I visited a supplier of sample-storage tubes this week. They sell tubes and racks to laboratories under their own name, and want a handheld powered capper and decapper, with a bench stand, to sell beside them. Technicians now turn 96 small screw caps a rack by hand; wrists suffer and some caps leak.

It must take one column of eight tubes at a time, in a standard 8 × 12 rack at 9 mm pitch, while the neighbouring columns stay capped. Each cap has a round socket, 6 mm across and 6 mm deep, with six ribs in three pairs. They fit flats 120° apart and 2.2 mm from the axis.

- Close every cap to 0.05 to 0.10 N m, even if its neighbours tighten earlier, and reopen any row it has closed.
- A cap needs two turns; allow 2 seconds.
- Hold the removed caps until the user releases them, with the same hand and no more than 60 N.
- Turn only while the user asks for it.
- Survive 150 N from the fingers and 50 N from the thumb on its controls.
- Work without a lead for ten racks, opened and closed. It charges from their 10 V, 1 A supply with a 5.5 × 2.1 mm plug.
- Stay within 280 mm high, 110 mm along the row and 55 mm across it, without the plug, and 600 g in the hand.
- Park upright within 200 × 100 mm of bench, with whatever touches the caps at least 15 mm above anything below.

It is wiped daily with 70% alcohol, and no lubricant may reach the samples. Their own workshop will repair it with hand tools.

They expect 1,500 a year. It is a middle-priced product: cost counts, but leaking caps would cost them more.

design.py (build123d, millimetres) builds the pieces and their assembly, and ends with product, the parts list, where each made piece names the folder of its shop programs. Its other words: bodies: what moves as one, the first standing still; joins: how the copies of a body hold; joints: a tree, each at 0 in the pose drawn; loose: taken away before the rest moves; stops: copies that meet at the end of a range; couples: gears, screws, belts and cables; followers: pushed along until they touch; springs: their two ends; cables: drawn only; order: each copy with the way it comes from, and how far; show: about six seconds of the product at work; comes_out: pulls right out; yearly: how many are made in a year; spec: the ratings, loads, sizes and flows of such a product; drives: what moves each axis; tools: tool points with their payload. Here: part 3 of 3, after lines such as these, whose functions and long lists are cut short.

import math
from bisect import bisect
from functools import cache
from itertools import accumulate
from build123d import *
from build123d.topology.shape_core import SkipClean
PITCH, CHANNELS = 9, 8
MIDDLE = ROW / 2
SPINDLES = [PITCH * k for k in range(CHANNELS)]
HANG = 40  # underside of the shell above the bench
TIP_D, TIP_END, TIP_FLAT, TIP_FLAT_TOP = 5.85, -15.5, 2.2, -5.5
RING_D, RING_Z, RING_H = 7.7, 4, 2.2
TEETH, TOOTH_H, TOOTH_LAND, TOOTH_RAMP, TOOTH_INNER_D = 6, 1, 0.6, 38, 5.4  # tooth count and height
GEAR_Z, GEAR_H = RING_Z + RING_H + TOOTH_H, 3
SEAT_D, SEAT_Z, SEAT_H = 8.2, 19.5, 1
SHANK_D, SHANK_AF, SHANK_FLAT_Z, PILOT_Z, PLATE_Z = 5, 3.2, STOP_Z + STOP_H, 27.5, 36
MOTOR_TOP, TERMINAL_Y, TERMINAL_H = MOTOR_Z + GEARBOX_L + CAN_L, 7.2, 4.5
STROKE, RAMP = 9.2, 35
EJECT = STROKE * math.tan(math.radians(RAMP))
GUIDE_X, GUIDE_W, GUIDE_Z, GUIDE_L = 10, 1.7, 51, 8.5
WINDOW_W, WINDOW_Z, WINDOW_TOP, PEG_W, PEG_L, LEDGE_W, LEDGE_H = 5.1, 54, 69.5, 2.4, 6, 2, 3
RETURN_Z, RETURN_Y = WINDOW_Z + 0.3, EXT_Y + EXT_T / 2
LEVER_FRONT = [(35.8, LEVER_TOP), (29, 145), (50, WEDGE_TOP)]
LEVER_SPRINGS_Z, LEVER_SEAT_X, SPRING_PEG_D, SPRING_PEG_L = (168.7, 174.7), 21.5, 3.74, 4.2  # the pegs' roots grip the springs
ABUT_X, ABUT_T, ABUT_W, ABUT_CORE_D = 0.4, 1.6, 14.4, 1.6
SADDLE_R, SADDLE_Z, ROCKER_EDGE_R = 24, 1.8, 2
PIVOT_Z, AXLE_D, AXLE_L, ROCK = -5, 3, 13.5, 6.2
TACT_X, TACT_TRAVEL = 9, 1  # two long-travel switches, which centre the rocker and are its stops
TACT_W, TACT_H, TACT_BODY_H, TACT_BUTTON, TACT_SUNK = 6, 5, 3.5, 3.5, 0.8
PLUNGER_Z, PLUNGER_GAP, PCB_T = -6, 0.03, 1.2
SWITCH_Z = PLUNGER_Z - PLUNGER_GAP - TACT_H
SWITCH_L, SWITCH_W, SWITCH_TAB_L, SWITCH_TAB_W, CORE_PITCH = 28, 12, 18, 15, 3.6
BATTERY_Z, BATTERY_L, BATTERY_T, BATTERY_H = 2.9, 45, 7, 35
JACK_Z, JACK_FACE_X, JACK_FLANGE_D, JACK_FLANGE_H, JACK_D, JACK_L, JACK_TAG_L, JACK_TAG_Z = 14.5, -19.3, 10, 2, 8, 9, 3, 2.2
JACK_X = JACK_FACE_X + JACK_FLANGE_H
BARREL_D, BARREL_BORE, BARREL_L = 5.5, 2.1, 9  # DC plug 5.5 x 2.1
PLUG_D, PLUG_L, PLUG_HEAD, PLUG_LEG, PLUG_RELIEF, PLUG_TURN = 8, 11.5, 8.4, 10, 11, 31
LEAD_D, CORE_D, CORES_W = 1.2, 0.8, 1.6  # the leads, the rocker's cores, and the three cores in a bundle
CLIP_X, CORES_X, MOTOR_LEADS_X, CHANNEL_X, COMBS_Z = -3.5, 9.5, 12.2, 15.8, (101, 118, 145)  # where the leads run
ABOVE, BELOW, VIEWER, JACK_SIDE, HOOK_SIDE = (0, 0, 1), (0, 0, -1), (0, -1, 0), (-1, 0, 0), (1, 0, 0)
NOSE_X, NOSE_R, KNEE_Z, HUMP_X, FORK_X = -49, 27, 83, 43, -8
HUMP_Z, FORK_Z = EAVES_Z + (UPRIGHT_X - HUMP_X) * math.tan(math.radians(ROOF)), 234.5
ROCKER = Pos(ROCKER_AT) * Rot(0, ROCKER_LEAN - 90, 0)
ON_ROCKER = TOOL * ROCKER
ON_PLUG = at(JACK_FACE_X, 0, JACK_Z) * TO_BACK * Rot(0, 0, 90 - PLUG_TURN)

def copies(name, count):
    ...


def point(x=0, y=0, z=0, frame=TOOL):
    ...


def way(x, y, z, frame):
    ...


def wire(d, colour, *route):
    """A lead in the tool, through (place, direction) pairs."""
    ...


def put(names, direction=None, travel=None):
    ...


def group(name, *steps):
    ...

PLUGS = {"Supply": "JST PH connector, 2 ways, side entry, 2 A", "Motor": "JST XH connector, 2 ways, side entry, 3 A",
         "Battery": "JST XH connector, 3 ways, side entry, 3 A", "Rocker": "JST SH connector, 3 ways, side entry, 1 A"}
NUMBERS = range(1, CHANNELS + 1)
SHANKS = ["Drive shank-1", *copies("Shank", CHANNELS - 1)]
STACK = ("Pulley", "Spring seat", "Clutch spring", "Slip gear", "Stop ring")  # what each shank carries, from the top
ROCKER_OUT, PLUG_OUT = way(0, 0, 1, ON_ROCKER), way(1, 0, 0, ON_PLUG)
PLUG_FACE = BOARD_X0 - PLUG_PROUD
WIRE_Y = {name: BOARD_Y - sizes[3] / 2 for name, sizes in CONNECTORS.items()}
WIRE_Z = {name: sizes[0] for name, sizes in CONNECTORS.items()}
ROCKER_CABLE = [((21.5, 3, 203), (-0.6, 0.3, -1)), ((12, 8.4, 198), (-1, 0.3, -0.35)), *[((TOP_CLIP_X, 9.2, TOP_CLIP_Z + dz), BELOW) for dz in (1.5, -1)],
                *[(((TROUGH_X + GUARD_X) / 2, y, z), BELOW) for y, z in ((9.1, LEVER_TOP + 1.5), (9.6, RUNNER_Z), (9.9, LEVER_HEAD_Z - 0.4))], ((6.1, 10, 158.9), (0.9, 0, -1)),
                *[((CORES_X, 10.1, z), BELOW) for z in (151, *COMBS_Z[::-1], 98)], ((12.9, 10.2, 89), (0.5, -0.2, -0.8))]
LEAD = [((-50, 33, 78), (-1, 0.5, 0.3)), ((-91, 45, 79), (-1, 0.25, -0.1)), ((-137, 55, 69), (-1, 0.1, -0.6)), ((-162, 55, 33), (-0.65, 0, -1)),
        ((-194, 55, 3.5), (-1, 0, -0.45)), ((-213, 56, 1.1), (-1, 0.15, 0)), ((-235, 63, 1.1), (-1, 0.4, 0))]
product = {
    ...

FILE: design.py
    "joints": [
        {"name": "take off", "type": "slide", "on": "stand", "moves": "tool", "at": point(HUMP_X, 0, HUMP_Z - HANG), "axis": [-1, 0, 1.1], "range": [0, 100], "loose": True},
        *[{"name": f"spindle {k}", "type": "hinge", "on": "tool", "moves": f"spindle {k}", "at": point(x, 0, PLATE_Z), "axis": [0, 0, 1]} for k, x in zip(NUMBERS, SPINDLES)],
        *[{"name": f"lift {k}", "type": "slide", "on": f"spindle {k}", "moves": f"slip gear {k}", "at": point(x, 0, GEAR_Z), "axis": [0, 0, 1], "range": [0, TOOTH_H + 0.1]}
          for k, x in zip(NUMBERS, SPINDLES)],
        *[{"name": f"slip {k}", "type": "hinge", "on": f"spindle {k}", "moves": f"driver {k}", "at": point(x, 0, RING_Z), "axis": [0, 0, 1]} for k, x in zip(NUMBERS, SPINDLES)],
        {"name": "lever", "type": "slide", "on": "tool", "moves": "lever", "at": point(LEVER_FRONT[1][0], 0, LEVER_FRONT[1][1]), "axis": [-1, 0, 0], "range": [0, STROKE]},
        {"name": "eject", "type": "slide", "on": "tool", "moves": "ejector", "at": point(MIDDLE, 0, GUIDE_Z), "axis": [0, 0, -1], "range": [0, EJECT]},
        {"name": "rocker", "type": "hinge", "on": "tool", "moves": "rocker", "at": point(0, 0, PIVOT_Z, ON_ROCKER), "axis": [0, 1, 0], "range": [-ROCK, ROCK]},
        *[{"name": name, "type": "slide", "on": "tool", "moves": name, "at": point(side * TACT_X, 0, SWITCH_Z + TACT_H, ON_ROCKER), "axis": way(0, 0, -1, ON_ROCKER),
           "range": [0, TACT_TRAVEL]} for name, side in (("open button", 1), ("close button", -1))],
        {"name": "plug", "type": "slide", "on": "tool", "moves": "plug", "at": point(JACK_FACE_X, 0, JACK_Z), "axis": [-1, 0, 0], "range": [0, BARREL_L + 1], "comes_out": True},
    ],
    "stops": [
        *[{"joint": "lever", "at": end, "between": ["Wedge-1", "Rear shell-1"]} for end in (0, STROKE)],
        *[{"joint": "eject", "at": end, "between": ["Rear extension-1", "Rear shell-1"]} for end in (0, EJECT)],
        # The rocker ends where its switch bottoms
        *[{"joint": "rocker", "at": end, "between": ["Rocker-1", f"Switch button-{k}"]} for k, end in ((1, ROCK), (2, -ROCK))],
    ],
    "couples": [{"follows": f"spindle {k}", "drive": "spindle 1", "ratio": 1, "between": [f"Pulley-{k}", "Pulley-1"], "belt": "Belt-1"} for k in NUMBERS[1:]],
    "followers": [
        *[{"joint": f"lift {k}", "between": [f"Slip gear-{k}", f"Driver-{k}"], "toward": -1} for k in NUMBERS],
        {"joint": "eject", "between": ["Rear extension-1", "Wedge-1"], "toward": -1},
        {"joint": "open button", "between": ["Switch button-1", "Rocker-1"], "toward": -1},
        {"joint": "close button", "between": ["Switch button-2", "Rocker-1"], "toward": -1},
    ],
    "springs": [
        *[{"copy": f"Clutch spring-{k}", "from": [f"slip gear {k}", point(x, 0, GEAR_Z + GEAR_H)], "to": [f"spindle {k}", point(x, 0, SEAT_Z)]} for k, x in zip(NUMBERS, SPINDLES)],
        *[{"copy": f"Lever spring-{k}", "from": ["tool", point(ABUT_X + ABUT_T, 0, z)], "to": ["lever", point(LEVER_SEAT_X, 0, z)]} for k, z in enumerate(LEVER_SPRINGS_Z, 1)],
        *[{"copy": f"Return spring-{k}", "from": ["tool", point(MIDDLE, side * RETURN_Y, RETURN_Z)], "to": ["ejector", point(MIDDLE, side * RETURN_Y, WINDOW_TOP)]}
          for k, side in enumerate((-1, 1), 1)],
    ],
    # The speed is that without load; at the rated torque it is about 550
    "drives": [{"joint": "spindle 1", "by": ["Gearbox-1", "Motor shaft-1"], "rated": 0.7, "peak": 1.0, "speed": 750, "brake": False}],
    "tools": [{"on": "Driver-1", "at": point(0, 0, TIP_END), "payload_kg": 0.02}],

    # Rails: 10 V, 1 A from the plug-in supply, by DC plug, jack and the two supply leads to J1, fuse F1 and diode D1; the charger U1 (8.4 V, 0.18 A) gets 9.6 V.
    #        7.4 V, 4.5 A from the battery, which has its own protection, by three leads (plus, minus, thermistor) to BT1, fuse F2 and the bridge.
    #        3.3 V, 20 mA from the regulator U2, for the controller U3 and the lamp D2.
    # Motor: bridge Q1 to Q4, by J2 and the two motor leads (0.25 mm2); U3 starts it on a ramp, reads the shunt R4 and cuts it at 2.5 A.
    #        C9 and C10 hold the idle high switch off during the ramp, and U3 waits 10 ms before it reverses.
    # Rocker: two switches to ground, by three leads to J3 and inputs of U3. The motor runs only while one is
    #        pressed: the tool has no brake
    "cables": [
        {"d": 2.2, "finish": "black rubber", "through": [["plug", point(PLUG_LEG + PLUG_RELIEF, 0, PLUG_L, ON_PLUG), PLUG_OUT], *[["tool" if k < 2 else "stand", list(p), list(d)] for k, (p, d) in enumerate(LEAD)]]},
        *[wire(LEAD_D, colour, ((JACK_X + JACK_L + 1.5, 0.9, JACK_Z + s * JACK_TAG_Z), (0, 1, 0)), ((-5.6, 8.8 - s * 0.7, JACK_Z + 4 + s * JACK_TAG_Z), (0.3, 0.5, 1)),
               *[((CLIP_X, 9.9 - s * 0.7, z), ABOVE) for z in (30, 38)], ((2.6, 12.4 - s * 0.4, 46.6 + s * 0.8), (1, 0.35, 0.3)), ((10.4, 13.6, 47.6 + s * 0.8), HOOK_SIDE),
               ((14, 12, 48.1 + s * 0.8), (1, -1, 0.2)), ((15.4, 8.2, 49 + s * 0.8), (0, -1, 0.3)), ((17.2, 2, 51.1 + s * 0.9), (1, -1, 0.3)),
               ((PLUG_FACE, WIRE_Y["Supply"], WIRE_Z["Supply"] + s), HOOK_SIDE))
          for s, colour in ((1, "red"), (-1, "black"))],
        *[wire(LEAD_D, colour, *start, *[((MOTOR_LEADS_X, 9.6 + s * 0.65, z), BELOW) for z in (COMBS_Z[1] + 2, COMBS_Z[0] - 2)], ((12.3, 4.6 + s * 0.8, 87), (0, -0.5, -1)),
               ((13.2, s * 0.8, 68), BELOW), ((PLUG_FACE, WIRE_Y["Motor"], WIRE_Z["Motor"] + s * 1.25), HOOK_SIDE))
          for s, colour, start in ((1, "red", [((1, TERMINAL_Y, MOTOR_TOP + 3.5), (1, 0.1, 0.2)), ((9.5, 8.4, MOTOR_TOP + 2.5), (0.8, 0.15, -0.6))]),
                                   (-1, "black", [((1, -TERMINAL_Y, MOTOR_TOP + 3.5), (1, 0.6, 0)), ((5.2, 2, MOTOR_TOP + 3), (0.2, 1, -0.1)),
                                                  ((9.6, 8.1, MOTOR_TOP - 0.5), (0.7, 0.25, -0.7))]))],
        *[wire(d, colour, ((CHANNEL_X, 17.6 + s * 1.3, BATTERY_Z + BATTERY_H), ABOVE), ((CHANNEL_X, 13.9 + s * 1.35, 52), (0, -0.5, 1)),
               ((CHANNEL_X - 0.1, 9 + s * 1.4, 61 + s * 1.2), (0, -0.5, 1)), ((17.4, 1, WIRE_Z["Battery"] - 0.5 + s * 2.5), (1.3, -1, 0.5)),
               ((PLUG_FACE, WIRE_Y["Battery"], WIRE_Z["Battery"] + s * 2.5), HOOK_SIDE))
          for s, d, colour in ((1, LEAD_D, "red"), (0, LEAD_D, "black"), (-1, CORE_D, "white"))],
        *[wire(CORE_D, colour, (point(0, -s * CORE_PITCH, SWITCH_Z - PCB_T, ROCKER), way(0, 0, -1, ROCKER)),
               *[((x + dx, y - s * 0.41, z), direction) for (x, y, z), direction in ROCKER_CABLE], ((15.2 + dx, 5.6 - s * 0.3, 81.3 + s * 0.6), (0.3, -0.7, -0.6)),
               ((PLUG_FACE, WIRE_Y["Rocker"], WIRE_Z["Rocker"] + s), HOOK_SIDE))
          for s, dx, colour in ((1, 0.38, "yellow"), (0, -0.38, "black"), (-1, 0.38, "blue"))],
    ],
    "order": [
        put("Stand-1"), put(copies("Foot", 4), BELOW, 5),
        group("gearmotor", put(["Gearbox-1", "Motor-1", "Motor shaft-1"]), put("Motor plate-1", BELOW, 15), put(copies("Motor screw", 4), BELOW, 15),
              put("Upper hub-1", BELOW, 15), put("Set screw-2", JACK_SIDE, 8)),
        # Each spindle is closed on its own: a sleeve holds the gear by its teeth, in line with the flats, and a punch inside it presses the ring home
        *[group(f"spindle {k}", put(shank), *[put(f"{name}-{k}", BELOW, 40) for name in STACK]) for k, shank in zip(NUMBERS, SHANKS)],
        group("belt", put("Belt backer-1"), put("Belt-1", ABOVE, 20)),
        # The drive is built upside down on its upper plate. The drivers stand 5 deep on their stubs, and the block meets them with the posts already
        # in its seats; the screws draw it the last 0.4, or 1.4 where teeth stand tip to tip
        group("drive", put("Upper plate-1"), put(copies("Bush", CHANNELS), BELOW, 8), put("@belt", BELOW, 20), put(copies("Post", 4), BELOW, 20),
              *[put(f"@spindle {k}", BELOW, 45) for k in NUMBERS], put(copies("Driver", CHANNELS), BELOW, 15), put("Lower block-1", BELOW, 30),
              put(copies("Frame screw", 4), ABOVE, 40), put(copies("Motor standoff", 2), ABOVE, 10), put("Lower hub-1", ABOVE, 30), put("Set screw-1", JACK_SIDE, 8),
              put("Spider-1", ABOVE, 25), put("@gearmotor", ABOVE, 15), put(copies("Mount screw", 2), ABOVE, 70)),
        group("rear ejector", put("Rear extension-1"), put("Return spring-2", VIEWER, 8)),
        group("front ejector", put("Front extension-1"), put("Return spring-1", VIEWER, 8)),
        group("lever", put("Eject lever-1"), put("Wedge-1", BELOW, 5), put(copies("Wedge screw", 2), BELOW, 25), put(copies("Lever spring", 2), JACK_SIDE, 20),
              put("Spring abutment-1", JACK_SIDE, 8)),
        group("main board", put("Main board-1"), put(["Lamp-1", *(f"{name} socket-1" for name in PLUGS)], VIEWER, 8)),
        group("switch board", put("Switch board-1"), *[put([f"Switch-{k}", f"Switch button-{k}"], ROCKER_OUT, 6) for k in (1, 2)]),
        group("battery", put("Battery-1"), put("Battery pad-1", (0, 1, 0), 5)),
        group("jack", put("Jack-1"), put("Jack nut-1", HOOK_SIDE, 12)),
        # Battery, jack and switch board go in first, and their leads into the clips; the main board slides up under the wedge; the plugs go in last
        group("tool", put("Rear shell-1"), put("@battery", VIEWER, 30), put("@jack", VIEWER, 20), put("@switch board", VIEWER, 20), put("@rear ejector", VIEWER, 25),
              put("@lever", VIEWER, 30), {"put": ["@main board"], "path": [[0, -1, 0], [-5.5, 0, 0], [0, 0, -17], [0, -30, 0]]}, put(copies("Board screw", 2), VIEWER, 20),
              put("@drive", VIEWER, 30), {"put": [f"{name} plug-1" for name in PLUGS], "path": [[-6, 0, 0], [0, -25, 0]]},
              put("@front ejector", VIEWER, 20), put("Eject plate-1", BELOW, 12), put(copies("Eject screw", 6), BELOW, 15), put("Rocker-1", VIEWER, 20), put("Front shell-1", VIEWER, 30),
              put(copies("Shell screw", 3) + copies("Neck screw", 2), VIEWER, 25)),
        {"put": ["@tool"], "path": [[0, 0, 5], [-3, 0, 5], [-120, 0, 0]]},
        put("DC plug-1", JACK_SIDE, 12),
    ],
    "show": [
        {"move": {"rocker": ROCK}, "seconds": 0.3},
        {"move": {"spindle 1": 720}, "seconds": 1.2, "steady": True},
        {"move": {"rocker": -ROCK}, "seconds": 0.4},
        {"move": {"spindle 1": 0}, "seconds": 1.2, "steady": True},
        {"move": {"spindle 1": -300, **{f"slip {k}": 300 for k in NUMBERS}}, "seconds": 1, "steady": True},
        {"move": {"rocker": 0}, "seconds": 0.3},
        {"move": {"lever": STROKE}, "seconds": 0.9},
        {"move": {"lever": 0}, "seconds": 0.7},
    ],
    "spec": {
        "grams": 670,
        "volts": 10, "watts": 13,  # the supply's volts; the motor's watts, which come from the battery
        "work": [{"drive": "lever", "by": "hand", "out": "eject", "travel": 4.5, "newtons": 20}],
        "loads": [{"joint": "lever", "newtons": 150}, {"joint": "spindle 1", "newton_metres": 1},
                  {"on": "Rocker-1", "newtons": 50, "way": way(0, 0, -1, ON_ROCKER), "at": point(0, 0, SADDLE_Z, ON_ROCKER)}],
    },
}
